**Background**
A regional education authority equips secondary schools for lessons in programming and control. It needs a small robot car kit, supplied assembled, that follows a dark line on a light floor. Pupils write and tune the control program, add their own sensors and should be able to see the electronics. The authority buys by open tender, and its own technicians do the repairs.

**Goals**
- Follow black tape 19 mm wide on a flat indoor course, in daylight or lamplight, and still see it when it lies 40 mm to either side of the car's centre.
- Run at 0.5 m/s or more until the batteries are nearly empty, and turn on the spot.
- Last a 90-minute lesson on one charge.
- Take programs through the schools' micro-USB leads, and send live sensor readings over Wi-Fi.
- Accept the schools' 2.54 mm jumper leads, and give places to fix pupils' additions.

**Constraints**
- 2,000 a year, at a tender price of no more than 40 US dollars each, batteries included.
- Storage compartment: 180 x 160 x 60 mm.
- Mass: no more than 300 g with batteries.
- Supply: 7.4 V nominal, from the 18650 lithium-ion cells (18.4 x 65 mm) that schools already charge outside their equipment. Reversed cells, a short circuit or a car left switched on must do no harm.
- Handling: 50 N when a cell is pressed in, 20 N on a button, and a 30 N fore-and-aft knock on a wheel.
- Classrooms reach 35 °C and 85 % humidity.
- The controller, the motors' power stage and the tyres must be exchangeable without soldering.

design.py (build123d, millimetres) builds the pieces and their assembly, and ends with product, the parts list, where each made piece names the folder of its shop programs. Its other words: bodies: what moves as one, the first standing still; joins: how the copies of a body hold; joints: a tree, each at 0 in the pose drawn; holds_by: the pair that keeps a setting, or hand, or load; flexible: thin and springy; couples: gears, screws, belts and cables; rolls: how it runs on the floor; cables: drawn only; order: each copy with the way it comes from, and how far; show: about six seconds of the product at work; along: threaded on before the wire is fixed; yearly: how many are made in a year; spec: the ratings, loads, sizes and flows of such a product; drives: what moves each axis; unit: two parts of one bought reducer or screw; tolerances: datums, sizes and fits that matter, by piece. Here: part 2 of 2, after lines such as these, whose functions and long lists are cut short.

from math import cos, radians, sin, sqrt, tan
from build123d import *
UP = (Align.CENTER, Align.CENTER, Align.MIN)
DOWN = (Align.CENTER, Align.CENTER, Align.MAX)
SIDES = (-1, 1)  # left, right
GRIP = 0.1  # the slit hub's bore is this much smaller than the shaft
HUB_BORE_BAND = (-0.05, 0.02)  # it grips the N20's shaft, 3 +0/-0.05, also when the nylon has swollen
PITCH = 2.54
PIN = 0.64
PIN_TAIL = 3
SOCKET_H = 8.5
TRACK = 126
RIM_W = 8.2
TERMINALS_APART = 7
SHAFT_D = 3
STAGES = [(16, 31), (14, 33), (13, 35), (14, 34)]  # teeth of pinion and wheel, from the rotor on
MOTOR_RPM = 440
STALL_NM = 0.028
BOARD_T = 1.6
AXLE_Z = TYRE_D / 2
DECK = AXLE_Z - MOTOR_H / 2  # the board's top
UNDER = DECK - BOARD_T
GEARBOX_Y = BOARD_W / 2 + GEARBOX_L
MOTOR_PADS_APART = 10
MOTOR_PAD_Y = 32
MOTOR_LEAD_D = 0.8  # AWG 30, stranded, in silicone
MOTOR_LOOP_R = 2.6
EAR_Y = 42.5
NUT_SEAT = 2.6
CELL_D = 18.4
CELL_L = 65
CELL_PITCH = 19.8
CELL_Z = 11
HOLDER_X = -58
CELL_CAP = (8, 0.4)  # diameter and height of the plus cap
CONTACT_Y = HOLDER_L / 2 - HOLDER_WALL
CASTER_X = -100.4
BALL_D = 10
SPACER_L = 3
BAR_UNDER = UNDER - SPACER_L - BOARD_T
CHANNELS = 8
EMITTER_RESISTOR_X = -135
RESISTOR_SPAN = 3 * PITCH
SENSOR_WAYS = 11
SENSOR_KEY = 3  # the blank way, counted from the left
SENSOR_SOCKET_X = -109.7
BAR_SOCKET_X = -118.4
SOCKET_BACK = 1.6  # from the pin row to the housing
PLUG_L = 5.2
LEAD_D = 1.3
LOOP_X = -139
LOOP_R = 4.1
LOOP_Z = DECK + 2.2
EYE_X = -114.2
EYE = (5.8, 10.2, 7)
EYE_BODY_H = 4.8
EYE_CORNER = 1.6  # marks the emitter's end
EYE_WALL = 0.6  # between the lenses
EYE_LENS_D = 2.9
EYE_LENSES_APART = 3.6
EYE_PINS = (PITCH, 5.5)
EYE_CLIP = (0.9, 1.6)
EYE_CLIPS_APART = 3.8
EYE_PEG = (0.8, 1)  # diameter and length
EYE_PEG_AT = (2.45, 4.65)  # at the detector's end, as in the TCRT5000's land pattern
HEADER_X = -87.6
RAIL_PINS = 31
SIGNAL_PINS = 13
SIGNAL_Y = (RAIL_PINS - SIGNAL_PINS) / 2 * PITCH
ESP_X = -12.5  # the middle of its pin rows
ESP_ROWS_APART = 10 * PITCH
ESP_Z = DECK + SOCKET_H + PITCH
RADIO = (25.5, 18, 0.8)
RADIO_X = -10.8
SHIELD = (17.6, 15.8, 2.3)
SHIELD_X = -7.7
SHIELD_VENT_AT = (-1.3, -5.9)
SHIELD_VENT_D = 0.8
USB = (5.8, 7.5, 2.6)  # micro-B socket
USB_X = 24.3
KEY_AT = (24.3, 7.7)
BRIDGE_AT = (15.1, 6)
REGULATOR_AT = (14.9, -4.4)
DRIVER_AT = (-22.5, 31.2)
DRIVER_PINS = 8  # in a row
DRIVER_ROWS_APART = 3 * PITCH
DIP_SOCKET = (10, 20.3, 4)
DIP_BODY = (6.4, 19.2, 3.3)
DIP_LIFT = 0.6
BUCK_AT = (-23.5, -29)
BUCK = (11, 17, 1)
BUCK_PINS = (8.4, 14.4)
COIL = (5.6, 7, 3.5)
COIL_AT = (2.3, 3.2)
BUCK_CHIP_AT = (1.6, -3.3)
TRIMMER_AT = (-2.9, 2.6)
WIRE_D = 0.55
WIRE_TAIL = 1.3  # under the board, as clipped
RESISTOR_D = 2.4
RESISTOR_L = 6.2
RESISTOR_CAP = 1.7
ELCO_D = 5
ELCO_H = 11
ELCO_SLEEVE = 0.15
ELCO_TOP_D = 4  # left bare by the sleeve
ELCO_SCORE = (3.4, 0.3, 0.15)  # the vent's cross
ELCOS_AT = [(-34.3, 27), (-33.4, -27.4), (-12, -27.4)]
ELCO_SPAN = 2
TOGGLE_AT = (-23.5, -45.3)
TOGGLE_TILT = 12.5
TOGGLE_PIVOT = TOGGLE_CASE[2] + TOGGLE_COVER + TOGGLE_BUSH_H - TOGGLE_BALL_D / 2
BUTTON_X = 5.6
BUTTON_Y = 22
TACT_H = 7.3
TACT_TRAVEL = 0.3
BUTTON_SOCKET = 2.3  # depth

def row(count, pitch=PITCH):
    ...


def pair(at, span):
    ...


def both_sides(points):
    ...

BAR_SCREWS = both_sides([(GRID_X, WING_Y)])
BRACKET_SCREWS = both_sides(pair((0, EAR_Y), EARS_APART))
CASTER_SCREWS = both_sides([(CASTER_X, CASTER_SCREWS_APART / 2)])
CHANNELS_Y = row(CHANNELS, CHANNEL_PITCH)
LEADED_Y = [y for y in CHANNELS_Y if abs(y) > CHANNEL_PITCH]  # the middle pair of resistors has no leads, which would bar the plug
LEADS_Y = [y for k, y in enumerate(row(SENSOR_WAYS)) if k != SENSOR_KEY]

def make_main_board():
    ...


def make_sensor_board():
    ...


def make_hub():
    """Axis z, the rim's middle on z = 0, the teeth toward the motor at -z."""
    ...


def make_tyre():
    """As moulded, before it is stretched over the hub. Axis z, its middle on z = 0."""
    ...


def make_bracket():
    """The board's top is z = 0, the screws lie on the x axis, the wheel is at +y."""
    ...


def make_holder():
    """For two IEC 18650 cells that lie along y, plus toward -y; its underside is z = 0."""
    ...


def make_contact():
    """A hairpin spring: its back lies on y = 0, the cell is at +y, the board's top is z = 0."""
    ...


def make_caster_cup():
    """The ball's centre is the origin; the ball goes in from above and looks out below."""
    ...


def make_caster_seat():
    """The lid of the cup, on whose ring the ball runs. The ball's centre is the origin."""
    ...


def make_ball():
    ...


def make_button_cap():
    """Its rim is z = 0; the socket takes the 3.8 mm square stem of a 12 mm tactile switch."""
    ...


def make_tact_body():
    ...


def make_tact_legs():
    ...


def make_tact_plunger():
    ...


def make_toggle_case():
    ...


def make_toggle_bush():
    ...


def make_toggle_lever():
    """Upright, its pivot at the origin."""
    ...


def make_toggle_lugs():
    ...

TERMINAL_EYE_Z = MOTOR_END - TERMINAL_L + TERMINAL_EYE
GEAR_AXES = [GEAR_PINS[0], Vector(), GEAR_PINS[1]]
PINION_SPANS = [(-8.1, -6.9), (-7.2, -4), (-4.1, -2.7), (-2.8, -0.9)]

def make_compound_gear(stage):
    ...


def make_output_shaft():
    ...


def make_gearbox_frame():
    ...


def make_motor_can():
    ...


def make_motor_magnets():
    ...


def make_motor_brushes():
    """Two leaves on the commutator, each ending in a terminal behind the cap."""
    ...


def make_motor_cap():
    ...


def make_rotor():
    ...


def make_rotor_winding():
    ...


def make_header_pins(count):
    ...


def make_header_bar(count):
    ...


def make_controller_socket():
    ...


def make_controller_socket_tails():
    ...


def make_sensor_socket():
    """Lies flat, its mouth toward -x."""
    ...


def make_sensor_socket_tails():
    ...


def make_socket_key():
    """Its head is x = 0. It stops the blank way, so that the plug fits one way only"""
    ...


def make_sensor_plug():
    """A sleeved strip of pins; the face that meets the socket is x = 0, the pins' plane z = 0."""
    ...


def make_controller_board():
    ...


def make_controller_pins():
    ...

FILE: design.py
def make_controller_shield():
    with BuildPart() as shield:
        with Locations((SHIELD_X, 0, BOARD_T + RADIO[2])):
            Box(*SHIELD, align=UP)
        fillet(shield.edges().group_by(Axis.Z)[-1], 0.3)
        with Locations((SHIELD_X, 0, BOARD_T + RADIO[2])):
            Box(SHIELD[0] - 0.6, SHIELD[1] - 0.6, SHIELD[2] - 0.3, align=UP, mode=Mode.SUBTRACT)
        with Locations((*SHIELD_VENT_AT, BOARD_T + RADIO[2])):
            Cylinder(SHIELD_VENT_D / 2, SHIELD[2], align=UP, mode=Mode.SUBTRACT)
    return shield.part


def make_controller_fittings():
    """The micro-USB socket, the two keys, and the tinned legs and pads."""
    x, y = REGULATOR_AT
    with BuildPart() as fittings:
        with BuildSketch(Plane.YZ.offset(USB_X - USB[0] / 2)):
            with Locations((0, BOARD_T + USB[2] / 2)):
                RectangleRounded(USB[1], USB[2], 0.8)
        extrude(amount=USB[0])
        with BuildSketch(Plane.YZ.offset(USB_X + USB[0] / 2)):
            with Locations((0, BOARD_T + USB[2] / 2)):
                RectangleRounded(6.9, 1.85, 0.5)
                Rectangle(5, 0.6, mode=Mode.SUBTRACT)
        extrude(amount=-3.5, mode=Mode.SUBTRACT)
        with Locations((0, 0, BOARD_T)):
            with Locations(*both_sides([KEY_AT])):
                Box(3.8, 3, 1.4, align=UP)
                Cylinder(0.8, 2, align=UP)
            with Locations(*both_sides([(SHIELD_X + u, RADIO[1] / 2 + 0.45) for u in row(14, PITCH / 2)])):
                Box(0.8, 0.9, 0.5, align=UP)
            with Locations(*[(RADIO_X + RADIO[0] / 2 + 0.45, v) for v in row(10, PITCH / 2)]):
                Box(0.9, 0.8, 0.5, align=UP)
            with Locations(*[(x + u, y + 2.65) for u in row(3, 2.3)]):
                Box(0.8, 1.8, 0.8, align=UP)
            with Locations((x, y - 2.65)):
                Box(3.2, 1.8, 0.8, align=UP)
            with Locations(*[(u, v) for u in (4.9, 6.8) for v in row(9, 2.1)], *[(19.6, v) for v in row(7, 2.8)]):
                Box(1.5, 0.9, 0.5, align=UP)  # chip resistors, capacitors and lamps
    return fittings.part


def make_controller_chips():
    with BuildPart() as chips:
        with Locations((0, 0, BOARD_T)):
            with Locations(BRIDGE_AT):
                Box(5, 5, 0.9, align=UP)  # USB bridge
            with Locations(REGULATOR_AT):
                Box(6.5, 3.5, 1.6, align=UP)  # 3.3 V regulator
            with Locations((9.8, 5.8), (9.8, 1.8)):
                Box(2.9, 1.4, 1, align=UP)  # transistors
            with Locations((9.8, -6)):
                Box(1.8, 3.4, 1.6, align=UP)  # tantalum capacitor
    return chips.part


# ---------------------------------------------------------------- motor driver and step-down module: the board's top is z = 0

DIP_SPOTS = [(side * DRIVER_ROWS_APART / 2, y) for side in SIDES for y in row(DRIVER_PINS)]
DIP_MID = DIP_SOCKET[2] + DIP_LIFT + DIP_BODY[2] / 2


def make_driver_socket():
    with BuildPart() as socket:
        Box(*DIP_SOCKET, align=UP)
        with GridLocations(0, 8.5, 1, 2):
            Box(4.4, 7, DIP_SOCKET[2], align=UP, mode=Mode.SUBTRACT)
        with Locations(*[(x, y, DIP_SOCKET[2]) for x, y in DIP_SPOTS]):
            Box(0.22, 0.46, 3.2, align=DOWN, mode=Mode.SUBTRACT)
            Box(1.3, 1.7, 0.5, align=DOWN, mode=Mode.SUBTRACT)
    return socket.part


def make_driver_socket_tails():
    with BuildPart() as tails:
        with Locations(*DIP_SPOTS):
            Cylinder(0.3, PIN_TAIL, align=DOWN)
    return tails.part


def make_driver_body():
    with BuildPart() as body:
        with BuildSketch(Plane.XY.offset(DIP_MID)):
            Rectangle(*DIP_BODY[:2])
        extrude(amount=DIP_BODY[2] / 2, both=True, taper=7)
        with Locations((0, DIP_BODY[1] / 2, DIP_MID + DIP_BODY[2] / 2)):
            Cylinder(0.9, 1.2, mode=Mode.SUBTRACT)  # notch at pin 1
    return body.part


def make_driver_legs():
    with BuildPart() as legs:
        with Locations(*[(x, y, DIP_MID) for x, y in DIP_SPOTS]):
            Box(0.25, 1.5, DIP_MID - DIP_SOCKET[2] + 0.5, align=DOWN)
            Box(0.25, 0.5, DIP_MID - 1, align=DOWN)
        with Locations(*[(side * (DRIVER_ROWS_APART + DIP_BODY[0]) / 4, y, DIP_MID) for side in SIDES for y in row(DRIVER_PINS)]):
            Box((DRIVER_ROWS_APART - DIP_BODY[0]) / 2, 1.5, 0.25, align=DOWN)
    return legs.part


BUCK_TOP = PITCH + BUCK[2]


def make_converter_board():
    with BuildPart() as board:
        with BuildSketch(Plane.XY.offset(PITCH)):
            Rectangle(*BUCK[:2])
            with GridLocations(*BUCK_PINS, 2, 2):
                Rectangle(PIN, PIN, mode=Mode.SUBTRACT)
        extrude(amount=BUCK[2])
    return board.part


def make_converter_pins():
    """Its four pins, the chip's legs and the small tinned parts."""
    x, y = BUCK_CHIP_AT
    with BuildPart() as pins:
        with Locations((0, 0, BUCK_TOP)):
            with GridLocations(*BUCK_PINS, 2, 2):
                Box(PIN, PIN, BUCK_TOP + PIN_TAIL, align=DOWN)
                Cone(0.5, 0.3, 0.9, align=UP)
            with Locations(*[(x + side * 2.45, y + v) for side in SIDES for v in row(4, PITCH / 2)]):
                Box(1, 0.5, 0.7, align=UP)
            with Locations(*[(-3.6, y + v) for v in row(4, 1.5)], (-1.2, -7.2), (1.4, -7.2), (-1.2, 7.6), (1.4, 7.6)):
                Box(1.6, 0.8, 0.6, align=UP)
    return pins.part


def make_converter_coil():
    with BuildPart() as coil:
        with Locations((*COIL_AT, BUCK_TOP)):
            Box(*COIL, align=UP)
        fillet(coil.edges().filter_by(Axis.Z), 0.6)
    return coil.part


def make_converter_chips():
    """The regulator, the trimmer under its locking compound, and the pins' spacers."""
    with BuildPart() as chips:
        with Locations((*BUCK_CHIP_AT, BUCK_TOP)):
            Box(3.9, 4.9, 1.5, align=UP)
        with Locations((*TRIMMER_AT, BUCK_TOP)):
            Sphere(2.2, arc_size1=0, align=UP)
        with BuildSketch():
            with GridLocations(*BUCK_PINS, 2, 2):
                Rectangle(PITCH, PITCH)
                Rectangle(PIN, PIN, mode=Mode.SUBTRACT)
        extrude(amount=PITCH)
    return chips.part


# ---------------------------------------------------------------- leaded parts: the board's top is z = 0

def make_resistor():
    """DIN 0207, lying along y."""
    with BuildPart() as resistor:
        with BuildSketch(Plane.XY.offset(RESISTOR_D / 2)) as section:
            with Locations((WIRE_D / 2, 0)):
                Rectangle((RESISTOR_D - WIRE_D) / 2 - 0.2, RESISTOR_L, align=(Align.MIN, Align.CENTER))
                with GridLocations(0, RESISTOR_L - RESISTOR_CAP, 1, 2):
                    Rectangle((RESISTOR_D - WIRE_D) / 2, RESISTOR_CAP, align=(Align.MIN, Align.CENTER))
            fillet([corner for corner in section.vertices().group_by(Axis.X)[-1] if abs(corner.Y) > RESISTOR_L / 2 - 0.1], 0.6)
        revolve(axis=Axis((0, 0, RESISTOR_D / 2), (0, 1, 0)))
    return resistor.part


def make_resistor_leads():
    half, tip = RESISTOR_SPAN / 2, -BOARD_T - WIRE_TAIL
    with BuildPart() as leads:
        with BuildLine(Plane.YZ):
            FilletPolyline((-half, tip), (-half, RESISTOR_D / 2), (half, RESISTOR_D / 2), (half, tip), radius=0.6)
        with BuildSketch(Plane.XY.offset(tip)):
            with Locations((0, -half)):
                Circle(WIRE_D / 2)
        sweep()
    return leads.part


def elco_shape(inset):
    with BuildPart() as shape:
        with Locations((0, 0, inset)):
            Cylinder(ELCO_D / 2 - inset, ELCO_H - 2 * inset, align=UP)
        fillet(shape.edges().filter_by(GeomType.CIRCLE), 0.45 - inset)
        with Locations((0, 0, 1.8)):
            Torus(ELCO_D / 2 + 0.5, 0.8 + inset, mode=Mode.SUBTRACT)  # the crimp on its rubber bung
    return shape.part


def make_capacitor():
    with BuildPart() as can:
        add(elco_shape(ELCO_SLEEVE))
        with Locations((0, 0, ELCO_H - ELCO_SLEEVE)):
            with PolarLocations(0, 2, angular_range=180):
                Box(*ELCO_SCORE, align=DOWN, mode=Mode.SUBTRACT)
        with Locations(*[(x, y, ELCO_SLEEVE) for x, y in pair((0, 0), ELCO_SPAN)]):
            Cylinder(WIRE_D / 2, ELCO_SLEEVE + BOARD_T + WIRE_TAIL, align=DOWN)
    return can.part


def make_capacitor_sleeve():
    with BuildPart() as sleeve:
        add(elco_shape(0))
        add(elco_shape(ELCO_SLEEVE), mode=Mode.SUBTRACT)
        Cylinder(ELCO_TOP_D / 2, ELCO_H, align=UP, mode=Mode.SUBTRACT)
    return sleeve.part


# ---------------------------------------------------------------- line sensor: the board's face is z = 0, the emitter at +y

def make_eye_housing():
    """Black, with a wall between the lenses, two clips that locate it in the board, and a peg that lets it seat one way only."""
    with BuildPart() as housing:
        with BuildSketch() as plan:
            Rectangle(*EYE[:2])
            chamfer(plan.vertices().group_by(Axis.Y)[-1], EYE_CORNER)
        extrude(amount=EYE_BODY_H)
        Box(EYE[0], EYE_WALL, EYE[2], align=UP)
        with GridLocations(EYE_CLIPS_APART + 0.6, 0, 2, 1):
            Box(*EYE_CLIP, BOARD_T + WIRE_TAIL, align=DOWN)
        with Locations((EYE_PEG_AT[0], -EYE_PEG_AT[1])):
            Cylinder(EYE_PEG[0] / 2, EYE_PEG[1], align=DOWN)
        add(make_eye_lenses(), mode=Mode.SUBTRACT)
    return housing.part


def make_eye_lenses():
    with BuildPart() as lenses:
        with Locations(*[(0, y, EYE[2] - 0.3) for y in row(2, EYE_LENSES_APART)]):
            Cylinder(EYE_LENS_D / 2, EYE_BODY_H, align=DOWN)
        fillet(lenses.edges().group_by(Axis.Z)[-1], EYE_LENS_D / 2 - 0.1)
    return lenses.part


def make_eye_leads():
    with BuildPart() as leads:
        with GridLocations(*EYE_PINS, 2, 2):
            Box(WIRE_D, WIRE_D, BOARD_T + WIRE_TAIL, align=DOWN)
    return leads.part


# ---------------------------------------------------------------- cells and fasteners

def make_cell():
    """IEC 18650, flat top, the plus end at +z."""
    with BuildPart() as cell:
        Cylinder(CELL_D / 2, CELL_L - CELL_CAP[1], align=UP)
        fillet(cell.edges().filter_by(GeomType.CIRCLE), 0.8)
        Cylinder(CELL_CAP[0] / 2, CELL_L, align=UP)
        with Locations((0, 0, CELL_L - 4)):
            Torus(CELL_D / 2 + 0.7, 1.1, mode=Mode.SUBTRACT)  # the can's crimp
    return cell.part


PAN_HEADS = {2: (4, 1.6), 2.2: (4.2, 1.8), 3: (5.6, 2.4)}  # diameter and height
BRACKET_SCREW = (2, 8)  # diameter and length
BAR_SCREW = (3, 14)
THREAD_PITCH = {2: 0.4, 3: 0.5}
NUTS = {2: (4, 1.6), 3: (5.5, 2.4)}  # across flats and height
LOCK_WASHERS = {2: (4.4, 0.5, 0.9), 3: (6.2, 0.8, 1.3)}  # DIN 127 B: diameter, height pressed flat and width of the section


def make_screw(d, length, point=0.0):
    head_d, head_h = PAN_HEADS[d]
    with BuildPart() as screw:
        Cylinder(head_d / 2, head_h, align=UP)
        fillet(screw.edges().sort_by(Axis.Z)[-1], 0.55 * head_h)
        Cylinder(d / 2, length - (point or 0.12 * d), align=DOWN)
        with Locations((0, 0, -length)):
            Cone(0.2 if point else 0.38 * d, d / 2, point or 0.12 * d, align=UP)
        with BuildSketch(Plane.XY.offset(head_h)):
            Rectangle(0.55 * head_d, 0.14 * head_d)
            Rectangle(0.14 * head_d, 0.55 * head_d)
        extrude(amount=-0.6 * head_h, mode=Mode.SUBTRACT)
    return screw.part


def make_nut(d):
    flats, height = NUTS[d]
    with BuildPart() as nut:
        Cylinder(0.58 * flats, height, align=UP)
        chamfer(nut.edges().filter_by(GeomType.CIRCLE), 0.07 * flats)
        with BuildSketch():
            RegularPolygon(flats / 2, 6, major_radius=False, rotation=30)
            Circle(d / 2, mode=Mode.SUBTRACT)
        extrude(amount=height, mode=Mode.INTERSECT)
    return nut.part


def make_lock_washer(d):
    outside, height, width = LOCK_WASHERS[d]
    with BuildPart() as washer:
        Cylinder(outside / 2, height, align=UP)
        Cylinder(outside / 2 - width, 3 * height, mode=Mode.SUBTRACT)
        with Locations(Location((outside / 2, 0, height / 2), (30, 0, 0))):
            Box(outside / 2, 0.12 * width + 0.1, 4 * height, mode=Mode.SUBTRACT)  # the slanting split
    return washer.part


def make_spacer():
    """Tapped M3. It locks its screw to the sensor bar, which so goes on with two fixed studs."""
    with BuildPart() as spacer:
        with BuildSketch():
            RegularPolygon(NUTS[3][0] / 2, 6, major_radius=False, rotation=30)
            Circle(3 / 2, mode=Mode.SUBTRACT)
        extrude(amount=SPACER_L)
    return spacer.part


# ---------------------------------------------------------------- places

TURNED = {-1: Rot(0, 0, 180), 1: Rot(0, 0, 0)}
FLIP = Rot(180, 0, 0)
MOTORS = [TURNED[side] * Location((0, GEARBOX_Y, AXLE_Z), (-90, 0, 0)) for side in SIDES]
WHEELS = [TURNED[side] * Location((0, TRACK / 2, AXLE_Z), (-90, 0, 0)) for side in SIDES]
BUTTONS = [Pos(BUTTON_X, side * BUTTON_Y, DECK) for side in SIDES]
CAP_SEAT = Pos(0, 0, TACT_H - BUTTON_SOCKET)
CASTER = Pos(CASTER_X, 0, BALL_D / 2)
CONTROLLER = Pos(ESP_X, 0, ESP_Z)
CONTROLLER_SOCKETS = [Pos(ESP_X, side * ESP_ROWS_APART / 2, DECK) for side in SIDES]
SENSOR_SOCKETS = [Pos(SENSOR_SOCKET_X, 0, DECK), Pos(BAR_SOCKET_X, 0, BAR_UNDER) * FLIP]
SIGNAL_HEADERS = [Pos(HEADER_X + PITCH, side * SIGNAL_Y, DECK) for side in SIDES]
DRIVER = Pos(*DRIVER_AT, DECK)
CONVERTER = Pos(*BUCK_AT, DECK)
TOGGLE = Pos(*TOGGLE_AT, DECK)
RESISTORS = [Pos(EMITTER_RESISTOR_X, y, BAR_UNDER + BOARD_T) for y in LEADED_Y]
EYES = [Pos(EYE_X, y, BAR_UNDER) * FLIP for y in CHANNELS_Y]
ELCOS = [Pos(*at, DECK) for at in ELCOS_AT]
PLUG_FACES = [(x - SOCKET_BACK - SOCKET_H, z) for x, z in ((SENSOR_SOCKET_X, DECK + PITCH / 2), (BAR_SOCKET_X, BAR_UNDER - PITCH / 2))]

if __name__ == "__main__":
    can, cap, magnets, brushes, rotor, winding = make_motor_can(), make_motor_cap(), make_motor_magnets(), make_motor_brushes(), make_rotor(), make_rotor_winding()
    frame, shaft, gears = make_gearbox_frame(), make_output_shaft(), [make_compound_gear(stage) for stage in range(3)]
    hub, tyre, bracket, contact, cell, button_cap = make_hub(), make_tyre(), make_bracket(), make_contact(), make_cell(), make_button_cap()
    eye_housing, eye_lenses, eye_leads = make_eye_housing(), make_eye_lenses(), make_eye_leads()
    rail_bar, rail_pins = make_header_bar(RAIL_PINS), make_header_pins(RAIL_PINS)
    assembly = Compound(children=[
        Pos(0, 0, UNDER) * make_main_board(),  # Main board-1
        Pos(0, 0, BAR_UNDER) * make_sensor_board(),  # Sensor board-1
        *[place * eye_housing for place in EYES],  # Line sensor
        *[place * eye_lenses for place in EYES],  # Line sensor lenses
        *[place * eye_leads for place in EYES],  # Line sensor leads
        *[place * make_resistor() for place in RESISTORS],  # Resistor
        *[place * make_resistor_leads() for place in RESISTORS],  # Resistor leads
        *[place * make_capacitor() for place in ELCOS],  # Capacitor
        *[place * make_capacitor_sleeve() for place in ELCOS],  # Capacitor sleeve
        *[Pos(x, y, UNDER - SPACER_L) * make_spacer() for x, y in BAR_SCREWS],  # Sensor spacer
        *[Pos(x, y, BAR_UNDER) * FLIP * make_lock_washer(3) for x, y in BAR_SCREWS],  # Sensor washer
        *[Pos(x, y, BAR_UNDER - LOCK_WASHERS[3][1]) * FLIP * make_screw(*BAR_SCREW) for x, y in BAR_SCREWS],  # Sensor screw
        *[Pos(x, y, DECK) * make_nut(3) for x, y in BAR_SCREWS],  # Sensor nut
        *[place * make_sensor_socket() for place in SENSOR_SOCKETS],  # Sensor socket
        *[place * make_sensor_socket_tails() for place in SENSOR_SOCKETS],  # Sensor socket tails
        *[Pos(x, 0, z) * make_sensor_plug() for x, z in PLUG_FACES],  # Sensor plug
        *[Pos(x, row(SENSOR_WAYS)[SENSOR_KEY], z) * make_socket_key() for x, z in PLUG_FACES],  # Socket key
        CASTER * make_caster_cup(),  # Caster cup-1
        CASTER * make_caster_seat(),  # Caster seat-1
        CASTER * make_ball(),  # Caster ball-1
        *[Pos(x, y, DECK) * make_screw(2.2, 9.5, point=1.8) for x, y in CASTER_SCREWS],  # Caster screw
        *[place * can for place in MOTORS],  # Motor can
        *[place * cap for place in MOTORS],  # Motor cap
        *[place * magnets for place in MOTORS],  # Motor magnets
        *[place * brushes for place in MOTORS],  # Motor brushes
        *[place * rotor for place in MOTORS],  # Rotor
        *[place * winding for place in MOTORS],  # Rotor winding
        *[place * frame for place in MOTORS],  # Gearbox frame
        *[place * Pos(GEAR_AXES[0]) * gears[0] for place in MOTORS],  # First gear
        *[place * Pos(GEAR_AXES[1]) * gears[1] for place in MOTORS],  # Second gear
        *[place * Pos(GEAR_AXES[2]) * gears[2] for place in MOTORS],  # Third gear
        *[place * shaft for place in MOTORS],  # Output shaft
        *[TURNED[side] * Pos(0, EAR_Y, DECK) * bracket for side in SIDES],  # Motor bracket
        *[Pos(x, y, UNDER) * FLIP * make_lock_washer(2) for x, y in BRACKET_SCREWS],  # Bracket washer
        *[Pos(x, y, UNDER - LOCK_WASHERS[2][1]) * FLIP * make_screw(*BRACKET_SCREW) for x, y in BRACKET_SCREWS],  # Bracket screw
        *[Pos(x, y, DECK + NUT_SEAT) * make_nut(2) for x, y in BRACKET_SCREWS],  # Bracket nut
        *[place * hub for place in WHEELS],  # Wheel hub
        *[place * tyre for place in WHEELS],  # Tyre
        Pos(HOLDER_X, 0, DECK) * make_holder(),  # Battery holder-1
        *[Pos(HOLDER_X + x, side * CONTACT_Y, DECK) * TURNED[-side] * contact for x in row(2, CELL_PITCH) for side in SIDES],  # Battery contact
        *[Location((HOLDER_X + x, CELL_L / 2, DECK + CELL_Z), (90, 0, 0)) * cell for x in row(2, CELL_PITCH)],  # Cell
        Pos(HEADER_X - PITCH, 0, DECK) * rail_bar,  # Ground header bar-1
        Pos(HEADER_X - PITCH, 0, DECK) * rail_pins,  # Ground header pins-1
        Pos(HEADER_X, 0, DECK) * rail_bar,  # Supply header bar-1
        Pos(HEADER_X, 0, DECK) * rail_pins,  # Supply header pins-1
        *[place * make_header_bar(SIGNAL_PINS) for place in SIGNAL_HEADERS],  # Signal header bar
        *[place * make_header_pins(SIGNAL_PINS) for place in SIGNAL_HEADERS],  # Signal header pins
        *[place * make_controller_socket() for place in CONTROLLER_SOCKETS],  # Controller socket
        *[place * make_controller_socket_tails() for place in CONTROLLER_SOCKETS],  # Controller socket tails
        CONTROLLER * make_controller_board(),  # Controller module-1
        CONTROLLER * make_controller_pins(),  # Controller pins-1
        CONTROLLER * make_controller_shield(),  # Controller shield-1
        CONTROLLER * make_controller_fittings(),  # Controller fittings-1
        CONTROLLER * make_controller_chips(),  # Controller chips-1
        DRIVER * make_driver_socket(),  # Driver socket-1
        DRIVER * make_driver_socket_tails(),  # Driver socket tails-1
        DRIVER * make_driver_body(),  # Motor driver-1
        DRIVER * make_driver_legs(),  # Motor driver legs-1
        CONVERTER * make_converter_board(),  # Converter module-1
        CONVERTER * make_converter_pins(),  # Converter pins-1
        CONVERTER * make_converter_coil(),  # Converter coil-1
        CONVERTER * make_converter_chips(),  # Converter chips-1
        TOGGLE * make_toggle_case(),  # Toggle case-1
        TOGGLE * make_toggle_bush(),  # Toggle bush-1
        TOGGLE * make_toggle_lugs(),  # Toggle lugs-1
        TOGGLE * Location((0, 0, TOGGLE_PIVOT), (0, TOGGLE_TILT, 0)) * make_toggle_lever(),  # Toggle lever-1
        *[place * make_tact_body() for place in BUTTONS],  # Button switch
        *[place * make_tact_legs() for place in BUTTONS],  # Button legs
        *[place * make_tact_plunger() for place in BUTTONS],  # Button plunger
        BUTTONS[0] * CAP_SEAT * button_cap,  # Red cap-1
        BUTTONS[1] * CAP_SEAT * button_cap,  # Green cap-1
    ])


# ---------------------------------------------------------------- product

def unit(name, parts):
    """The parts of one bought unit: material, finish and grams of each."""
    return {part: {"bought": name, "material": material, "finish": finish, "grams": grams} for part, (material, finish, grams) in parts.items()}


def threaded(parts, part, d, length):
    """Gives one of a unit's parts its metric thread: a shank toward -z, or a tapped hole toward +z."""
    return {**parts, part: {**parts[part], "threads": [{"male": length < 0, "d": d, "pitch": THREAD_PITCH[d], "from": [0, 0, 0], "to": [0, 0, length]}]}}


def sems(name, d, length, screw_grams, washer_grams):
    """A screw whose spring washer is rolled on and can't fall off."""
    parts = {f"{name} screw": ("zinc steel", "zinc steel", screw_grams), f"{name} washer": ("zinc steel", "zinc steel", washer_grams)}
    return threaded(unit(f"pan head sems screw M{d} x {length}, cross recess, with captive spring lock washer", parts), f"{name} screw", d, -length)


# Small parts of a bought unit that look alike are one piece, under their chief material
GEARMOTOR = {
    "Motor can": ("steel", "zinc steel", 2.2), "Motor cap": ("PA6", "black plastic", 0.2), "Motor magnets": ("ferrite", "#3a3a3c plastic", 0.9),
    "Motor brushes": ("phosphor bronze", "tinned", 0.05), "Rotor": ("steel", "steel", 1.3), "Rotor winding": ("copper", "copper", 0.8),
    "Gearbox frame": ("brass", "brass", 2.8), "First gear": ("brass", "brass", 0.15), "Second gear": ("steel", "steel", 0.15),
    "Third gear": ("steel", "steel", 0.2), "Output shaft": ("steel", "steel", 0.8)}
CONTROLLER_PARTS = {
    "Controller module": ("FR4", "#1c1e22 plastic", 6), "Controller pins": ("brass", "tinned", 1.3), "Controller shield": ("nickel silver", "#e6e6e0 paint", 1.2),
    "Controller fittings": ("steel", "tinned", 0.8), "Controller chips": ("epoxy", "#3c3d42 plastic", 0.3)}
CONVERTER_PARTS = {
    "Converter module": ("FR4", "#1d7a5c plastic", 0.4), "Converter pins": ("brass", "tinned", 0.2), "Converter coil": ("ferrite", "#9a9a96 plastic", 0.7),
    "Converter chips": ("epoxy", "black plastic", 0.2)}
TOGGLE_PARTS = {
    "Toggle case": ("thermoset plastic", "#27457f plastic", 1.2), "Toggle bush": ("brass", "nickel plated", 2), "Toggle lugs": ("brass", "tinned", 0.2),
    "Toggle lever": ("brass", "chrome", 0.7)}
TACT_PARTS = {"Button switch": ("PA6", "black plastic", 0.8), "Button legs": ("brass", "tinned", 0.05), "Button plunger": ("POM", "grey plastic", 0.12)}
EYE_PARTS = {"Line sensor": ("PC", "black plastic", 0.14), "Line sensor lenses": ("epoxy", "#27336e plastic", 0.06), "Line sensor leads": ("copper", "tinned", 0.03)}
CASTER_PARTS = {"Caster cup": ("acetal (POM)", "black plastic", 1.2), "Caster seat": ("acetal (POM)", "black plastic", 0.6), "Caster ball": ("bearing steel", "chrome", 4.1)}
HOLDER = "battery holder 2 x 18650, 77 x 41 x 21, four leaf contacts with solder tails, 2 A"
RESISTOR_PARTS = {"Resistor": ("ceramic", "#3f8fc0 plastic", 0.15), "Resistor leads": ("copper", "tinned", 0.04)}
ELCO_PARTS = {"Capacitor": ("aluminium", "aluminium", 0.35), "Capacitor sleeve": ("PET", "black plastic", 0.04)}
HANDS = (("left", 1, -1), ("right", 2, 1))  # name, copy, side
HEADERS = (("Ground", 1), ("Supply", 1), ("Signal", 1), ("Signal", 2))
TRAIN = ["rotor", "first gear", "second gear", "third gear", "wheel"]
TRAIN_PIECES = ["Rotor", "First gear", "Second gear", "Third gear", "Output shaft"]


def copies(parts, *numbers):
    return [f"{part}-{n}" for n in numbers or (1,) for part in parts]


def from_above(*names, travel=20):
    return {"put": list(names), "from": [0, 0, 1], "travel": travel}


def from_below(*names, travel=20):
    return {"put": list(names), "from": [0, 0, -1], "travel": travel}


def sensor_lead(y):
    """From the plug on the deck round both boards' edges to the plug under the bar."""
    (top_x, top_z), (low_x, low_z) = PLUG_FACES
    way = [((top_x - PLUG_L, top_z), (-1, 0)), ((LOOP_X + LOOP_R, LOOP_Z), (-1, 0)), ((LOOP_X, LOOP_Z - LOOP_R), (0, -1)), ((LOOP_X, low_z + LOOP_R), (0, -1)),
           ((LOOP_X + LOOP_R, low_z), (1, 0)), ((low_x - PLUG_L, low_z), (1, 0))]
    return {"d": LEAD_D, "finish": "black rubber" if y == LEADS_Y[0] else "#e8662e plastic", "through": [["chassis", [x, y, z], [u, 0, w]] for (x, z), (u, w) in way]}


def motor_lead(side, end):
    """From a terminal's eye up, round a slack loop and down into its plated hole. The first pad of each motor is square, for its plus terminal."""
    eye, pad = Vector(end * TERMINALS_APART / 2, side * (GEARBOX_Y + TERMINAL_EYE_Z)), Vector(end * MOTOR_PADS_APART / 2, side * MOTOR_PAD_Y)
    out, rise = (pad - eye).normalized(), 1.5
    way = [((0, AXLE_Z), (0, 1)), ((0, AXLE_Z + rise), (0, 1)), ((MOTOR_LOOP_R, AXLE_Z + rise + MOTOR_LOOP_R), (1, 0)), ((2 * MOTOR_LOOP_R, AXLE_Z + rise), (0, -1)), (((pad - eye).length, DECK), (0, -1))]
    return {"d": MOTOR_LEAD_D, "finish": "black rubber", "through": [["chassis", list(eye + out * u + (0, 0, z)), list(out * du + (0, 0, dz))] for (u, z), (du, dz) in way]}


product = {
    "name": "Line follower robot",
    "yearly": 2000,
    "pieces": {
        "Main board": {"folder": "main_board", "material": "FR4", "finish": "#17191c plastic"},
        "Sensor board": {"folder": "sensor_board", "material": "FR4", "finish": "#17191c plastic"},
        "Wheel hub": {"folder": "hub", "material": "PA6", "finish": "white plastic"},
        "Tyre": {"folder": "tyre", "material": "rubber NR", "finish": "black rubber"},
        "Motor bracket": {"folder": "bracket", "material": "PA6", "finish": "white plastic"},
        "Caster screw": {"bought": "TAPPING 2.2x9.5"},
        "Bracket nut": {"bought": "ISO4032 M2"},
        "Sensor nut": {"bought": "ISO4032 M3"},
        **sems("Bracket", *BRACKET_SCREW, 0.33, 0.035),
        **sems("Sensor", *BAR_SCREW, 1.16, 0.114),
        **threaded(unit("hexagon standoff M3 x 3, female-female, 5.5 across flats, brass", {"Sensor spacer": ("brass", "brass", 0.49)}), "Sensor spacer", 3, SPACER_L),
        "Battery holder": {"bought": HOLDER, "material": "ABS", "finish": "black plastic", "grams": 12},
        "Battery contact": {"bought": HOLDER, "material": "stainless spring steel 301", "finish": "nickel plated", "grams": 0.5, "flexible": True},
        **unit("miniature ball caster, 10 mm steel ball in an acetal cup, 15 high, two screws 16 apart", CASTER_PARTS),
        **unit("round flanged cap for 12 x 12 tactile switches with square stem, red", {"Red cap": ("ABS", "#d21f26 plastic", 0.5)}),
        **unit("round flanged cap for 12 x 12 tactile switches with square stem, green", {"Green cap": ("ABS", "#00a878 plastic", 0.5)}),
        **unit("TCRT5000 reflective optical sensor, 950 nm, with daylight filter, 10.2 x 5.8 x 7", EYE_PARTS),
        **unit("lithium-ion cell 18650, 3.7 V 2200 mAh, flat top", {"Cell": ("steel", "#b070b4 plastic", 45)}),
        **unit("N20 micro metal gear motor with 29.86:1 spur gearbox, 6 V, 440 rpm, 0.36 A at stall", GEARMOTOR),
        **unit("ESP32 DevKit V1 controller module, 30 pins, 5 V, Wi-Fi", CONTROLLER_PARTS),
        **unit("Mini-360 step-down converter module, set to 5 V, 1.8 A", CONVERTER_PARTS),
        **unit("L293D dual H-bridge motor driver, DIP-16, 0.6 A a channel", {"Motor driver": ("epoxy", "#303134 plastic", 0.8), "Motor driver legs": ("copper", "tinned", 0.2)}),
        **unit("IC socket DIP-16", {"Driver socket": ("PBT", "black plastic", 0.7), "Driver socket tails": ("phosphor bronze", "tinned", 0.1)}),
        **unit("metal film resistor 220 ohm, 0.25 W, DIN 0207", RESISTOR_PARTS),
        **unit("electrolytic capacitor 100 uF 16 V, radial, 5 x 11", ELCO_PARTS),
        **unit("miniature toggle switch MTS-102, on-on, SPDT, 3 A 250 V", TOGGLE_PARTS),
        **unit("tactile push switch TC-1212T, 12 x 12 x 7.3, square stem, 2.6 N, 12 V 50 mA", TACT_PARTS),
        **unit("pin header 1x31, 2.54 mm pitch, straight, black", {"Ground header bar": ("PBT", "black plastic", 0.6), "Ground header pins": ("brass", "tinned", 1.2)}),
        **unit("pin header 1x31, 2.54 mm pitch, straight, red", {"Supply header bar": ("PBT", "#d8343c plastic", 0.6), "Supply header pins": ("brass", "tinned", 1.2)}),
        **unit("pin header 1x13, 2.54 mm pitch, straight, yellow", {"Signal header bar": ("PBT", "#ecd23c plastic", 0.25), "Signal header pins": ("brass", "tinned", 0.5)}),
        **unit("socket strip 1x15, 2.54 mm pitch, 8.5 mm high, 3 A", {"Controller socket": ("PBT", "black plastic", 0.9), "Controller socket tails": ("phosphor bronze", "gold", 0.2)}),
        **unit("socket strip 1x11, 2.54 mm pitch, angled, 3 A", {"Sensor socket": ("PBT", "#2a2c30 plastic", 0.7), "Sensor socket tails": ("phosphor bronze", "tinned", 0.2)}),
        **unit("polarising key for 2.54 mm socket strips", {"Socket key": ("PA6", "black plastic", 0.003)}),
        **unit("cable plug 1x11, 2.54 mm pitch, sleeved", {"Sensor plug": ("PBT", "black plastic", 0.9)}),
    },
    "bodies": {
        "chassis": ["Main board-1"],
        **{f"{hand} wheel": copies(["Output shaft", "Wheel hub", "Tyre"], n) for hand, n, _ in HANDS},
        **{f"{hand} rotor": copies(["Rotor", "Rotor winding"], n) for hand, n, _ in HANDS},
        **{f"{hand} {TRAIN[k]}": copies([TRAIN_PIECES[k]], n) for hand, n, _ in HANDS for k in (1, 2, 3)},
        "caster ball": ["Caster ball-1"],
        "toggle lever": ["Toggle lever-1"],
        "red button": ["Button plunger-1", "Red cap-1"],
        "green button": ["Button plunger-2", "Green cap-1"],
    },

    "joins": [
        *[[name, "Main board-1", "solder"] for name in [
            *copies(["Battery contact"], 1, 2, 3, 4), *copies(["Capacitor"], 1, 2, 3), *copies(["Signal header pins", "Controller socket tails", "Button legs"], 1, 2),
            *copies(["Ground header pins", "Supply header pins", "Sensor socket tails", "Driver socket tails", "Converter pins", "Toggle lugs"])]],
        *[[name, "Sensor board-1", "solder"] for name in [
            "Sensor socket tails-2", *copies(["Resistor leads"], *range(1, len(RESISTORS) + 1)), *copies(["Line sensor leads"], *range(1, CHANNELS + 1))]],
        *[[name, "Controller module-1", "solder"] for name in copies(["Controller shield", "Controller fittings", "Controller chips"])],
        *[[f"{name} header pins-{n}", f"{name} header bar-{n}", "press"] for name, n in HEADERS],
        ["Motor driver legs-1", "Driver socket-1", "press"],
        *[join for n in (1, 2) for join in (["Controller pins-1", f"Controller socket-{n}", "press"], [f"Sensor plug-{n}", f"Sensor socket-{n}", "press"])],
        ["Red cap-1", "Button plunger-1", "press"],
        ["Green cap-1", "Button plunger-2", "press"],
        *[join for n in (1, 2) for join in (
            [f"Wheel hub-{n}", f"Output shaft-{n}", "press"],  # the shaft's flat carries the torque; the nylon is moisture-conditioned before it is pressed on
            [f"Tyre-{n}", f"Wheel hub-{n}", "press"],  # the rubber is stretched on
            [f"Controller socket tails-{n}", f"Controller socket-{n}", "press"], [f"Socket key-{n}", f"Sensor socket-{n}", "press"],
            [f"Cell-{n}", "Battery holder-1", "snap"])],
        *[[f"Bracket nut-{2 * n + k}", f"Motor bracket-{n}", "press"] for n in (1, 2) for k in (-1, 0)],
        # The motors need no join: the screws clamp them under the brackets, whose hooks hold the gearboxes
    ],
    "joints": [
        *[{"name": f"{hand} wheel", "type": "hinge", "on": "chassis", "moves": f"{hand} wheel", "at": [0, side * GEARBOX_Y, AXLE_Z], "axis": [0, -1, 0]} for hand, _, side in HANDS],
        *[{"name": f"{hand} {TRAIN[k]}", "type": "hinge", "on": "chassis", "moves": f"{hand} {TRAIN[k]}", "axis": [0, -1, 0],
           "at": list((MOTORS[n - 1] * Pos([Vector(), *GEAR_AXES][k] + (0, 0, PINION_SPANS[k][0]))).position)} for hand, n, _ in HANDS for k in range(4)],
        {"name": "caster", "type": "ball", "on": "chassis", "moves": "caster ball", "at": [CASTER_X, 0, BALL_D / 2], "axis": [0, -1, 0]},
        {"name": "power", "type": "hinge", "on": "chassis", "moves": "toggle lever", "at": [*TOGGLE_AT, DECK + TOGGLE_PIVOT], "axis": [0, -1, 0], "range": [0, 2 * TOGGLE_TILT],
         "holds_by": ["Toggle lever-1", "Toggle bush-1"]},  # a spring inside the switch holds either end
        *[{"name": name, "type": "slide", "on": "chassis", "moves": f"{colour} button", "at": [BUTTON_X, side * BUTTON_Y, DECK + TACT_H], "axis": [0, 0, -1], "range": [0, TACT_TRAVEL]}
          for name, colour, side in (("calibrate", "red", -1), ("start", "green", 1))],
    ],
    "couples": [{"follows": f"{hand} {TRAIN[k]}", "drive": f"{hand} {TRAIN[k + 1]}", "ratio": -STAGES[k][1] / STAGES[k][0], "between": copies(TRAIN_PIECES[k:k + 2], n), "unit": True}
                for hand, n, _ in HANDS for k in (3, 2, 1, 0)],
    "drives": [{"joint": f"{hand} wheel", "by": copies(["Motor can", "Rotor"], n), "rated": STALL_NM / 4, "peak": STALL_NM, "speed": 6 * MOTOR_RPM} for hand, n, _ in HANDS],
    "rolls": {"along": [-1, 0, 0], "wheels": [["left wheel", "Tyre-1"], ["right wheel", "Tyre-2"], ["caster.turn", "Caster ball-1"]]},
    # Rails
    #   battery  two 18650 cells in series, 7.4 V (8.4 full), 1.2 A at most: contacts, a 1.5 A resettable fuse in the link between the cells, toggle;
    #            in the return a MOSFET that blocks reversed cells, and one that opens under 6.5 V and closes again by itself over 7.0 V. It feeds the L293D's bridges and the converter
    #   5 V      Mini-360 behind a Schottky diode, 0.5 A of its 1.8: the ESP32's VIN and the L293D's logic
    #   3.3 V    the ESP32's regulator, 0.1 A: eight emitters of 10 mA, eight detectors, the multiplexer and the red header row
    # Loads and inputs
    #   left motor, 0.36 A at stall    L293D outputs 1 and 2 (0.6 A), tracks, two soldered leads
    #   right motor, 0.36 A at stall   L293D outputs 3 and 4 (0.6 A), tracks, two soldered leads
    #   eight line sensors             eight orange leads to a 74HC4051, which IO26, IO25 and IO33 switch to IO32. That input is on ADC1, so all eight are analogue while Wi-Fi runs.
    #                                  One more orange lead is 3.3 V, the black one ground
    #   red and green button           ESP32 inputs, by tracks
    #   stop                           the toggle opens the battery rail, and so cuts both drives; there are no brakes or encoders
    "cables": [*[sensor_lead(y) for y in LEADS_Y], *[motor_lead(side, end) for side in SIDES for end in SIDES]],
    "order": [
        {"put": ["Main board-1"]},
        from_above(*copies(["Driver socket", "Driver socket tails"])),
        from_above(*copies(["Sensor socket", "Sensor socket tails"])),
        from_above(*copies(CONVERTER_PARTS)),
        *[from_above(*copies(TACT_PARTS, n)) for n in (1, 2)],
        *[from_above(*copies([f"{name} header bar", f"{name} header pins"], n)) for name, n in HEADERS],
        *[from_above(*copies(["Controller socket", "Controller socket tails"], n)) for n in (1, 2)],
        *[from_above(*copies(ELCO_PARTS, n)) for n in (1, 2, 3)],
        from_above(*copies(TOGGLE_PARTS)),
        from_above("Battery holder-1", *copies(["Battery contact"], 1, 2, 3, 4), travel=30),
        from_below(*copies(CASTER_PARTS)),
        from_above(*copies(["Caster screw"], 1, 2)),
        *[step for hand, n, _ in HANDS for step in (
            {"group": f"{hand} drive", "steps": [
                {"put": [f"Motor bracket-{n}"]}, from_above(*copies(["Bracket nut"], 2 * n - 1, 2 * n)), from_below(*copies(GEARMOTOR, n))]},
            from_above(f"@{hand} drive"),
            *[from_below(*copies(["Bracket screw", "Bracket washer"], 2 * n + k)) for k in (-1, 0)])],
        *[step for hand, n, side in HANDS for step in (
            {"group": f"{hand} wheel", "steps": [{"put": [f"Wheel hub-{n}"]}, {"put": [f"Tyre-{n}"], "from": [0, side, 0], "travel": 25}]},
            {"put": [f"@{hand} wheel"], "from": [0, side, 0], "travel": 25})],
        {"group": "sensor bar", "steps": [
            {"put": ["Sensor board-1"]}, *[from_above(*copies(RESISTOR_PARTS, n + 1)) for n in range(len(RESISTORS))],
            *[from_below(*copies(EYE_PARTS, n + 1)) for n in range(CHANNELS)], from_below(*copies(["Sensor socket", "Sensor socket tails"], 2)),
            *[step for n in (1, 2) for step in (from_below(*copies(["Sensor screw", "Sensor washer"], n)), from_above(f"Sensor spacer-{n}"))]]},
        from_below("@sensor bar"),
        from_above(*copies(["Sensor nut"], 1, 2)),
        *[{"put": copies([name], 1, 2), "from": [-1, 0, 0], "travel": 25} for name in ("Socket key", "Sensor plug")],
        from_above(*copies(["Motor driver", "Motor driver legs"])),
        from_above(*copies(CONTROLLER_PARTS)),
        from_above("Red cap-1", "Green cap-1"),
        from_above(*copies(["Cell"], 1, 2), travel=30),
    ],
    "show": [
        {"move": {"power": 2 * TOGGLE_TILT}, "seconds": 0.6},
        {"move": {"calibrate": TACT_TRAVEL}, "seconds": 0.2},
        {"move": {"calibrate": 0}, "seconds": 0.2},
        {"move": {"roll": 40}, "seconds": 0.8},
        {"move": {"roll": 0}, "seconds": 0.8},
        {"move": {"start": TACT_TRAVEL}, "seconds": 0.2},
        {"move": {"start": 0}, "seconds": 0.2},
        {"move": {"roll": 300}, "seconds": 3},
    ],
    "tolerances": {"Wheel hub": {"features": [{"at": [(SHAFT_D - GRIP) / 2, 0, RIM_W / 4], "size": list(HUB_BORE_BAND)}]}},
    "spec": {
        "size": [158, 144, 46],
        "grams": 270,
        "volts": 7.4,
        "loads": [  # it has no payload: a hand that presses a cell home or a button, and a knock on a wheel
            {"on": "Cell-1", "newtons": 50, "way": [0, 0, -1]}, {"on": "Red cap-1", "newtons": 20, "way": [0, 0, -1]}, {"on": "Tyre-1", "newtons": 30, "way": [1, 0, 0]}],
    },
}
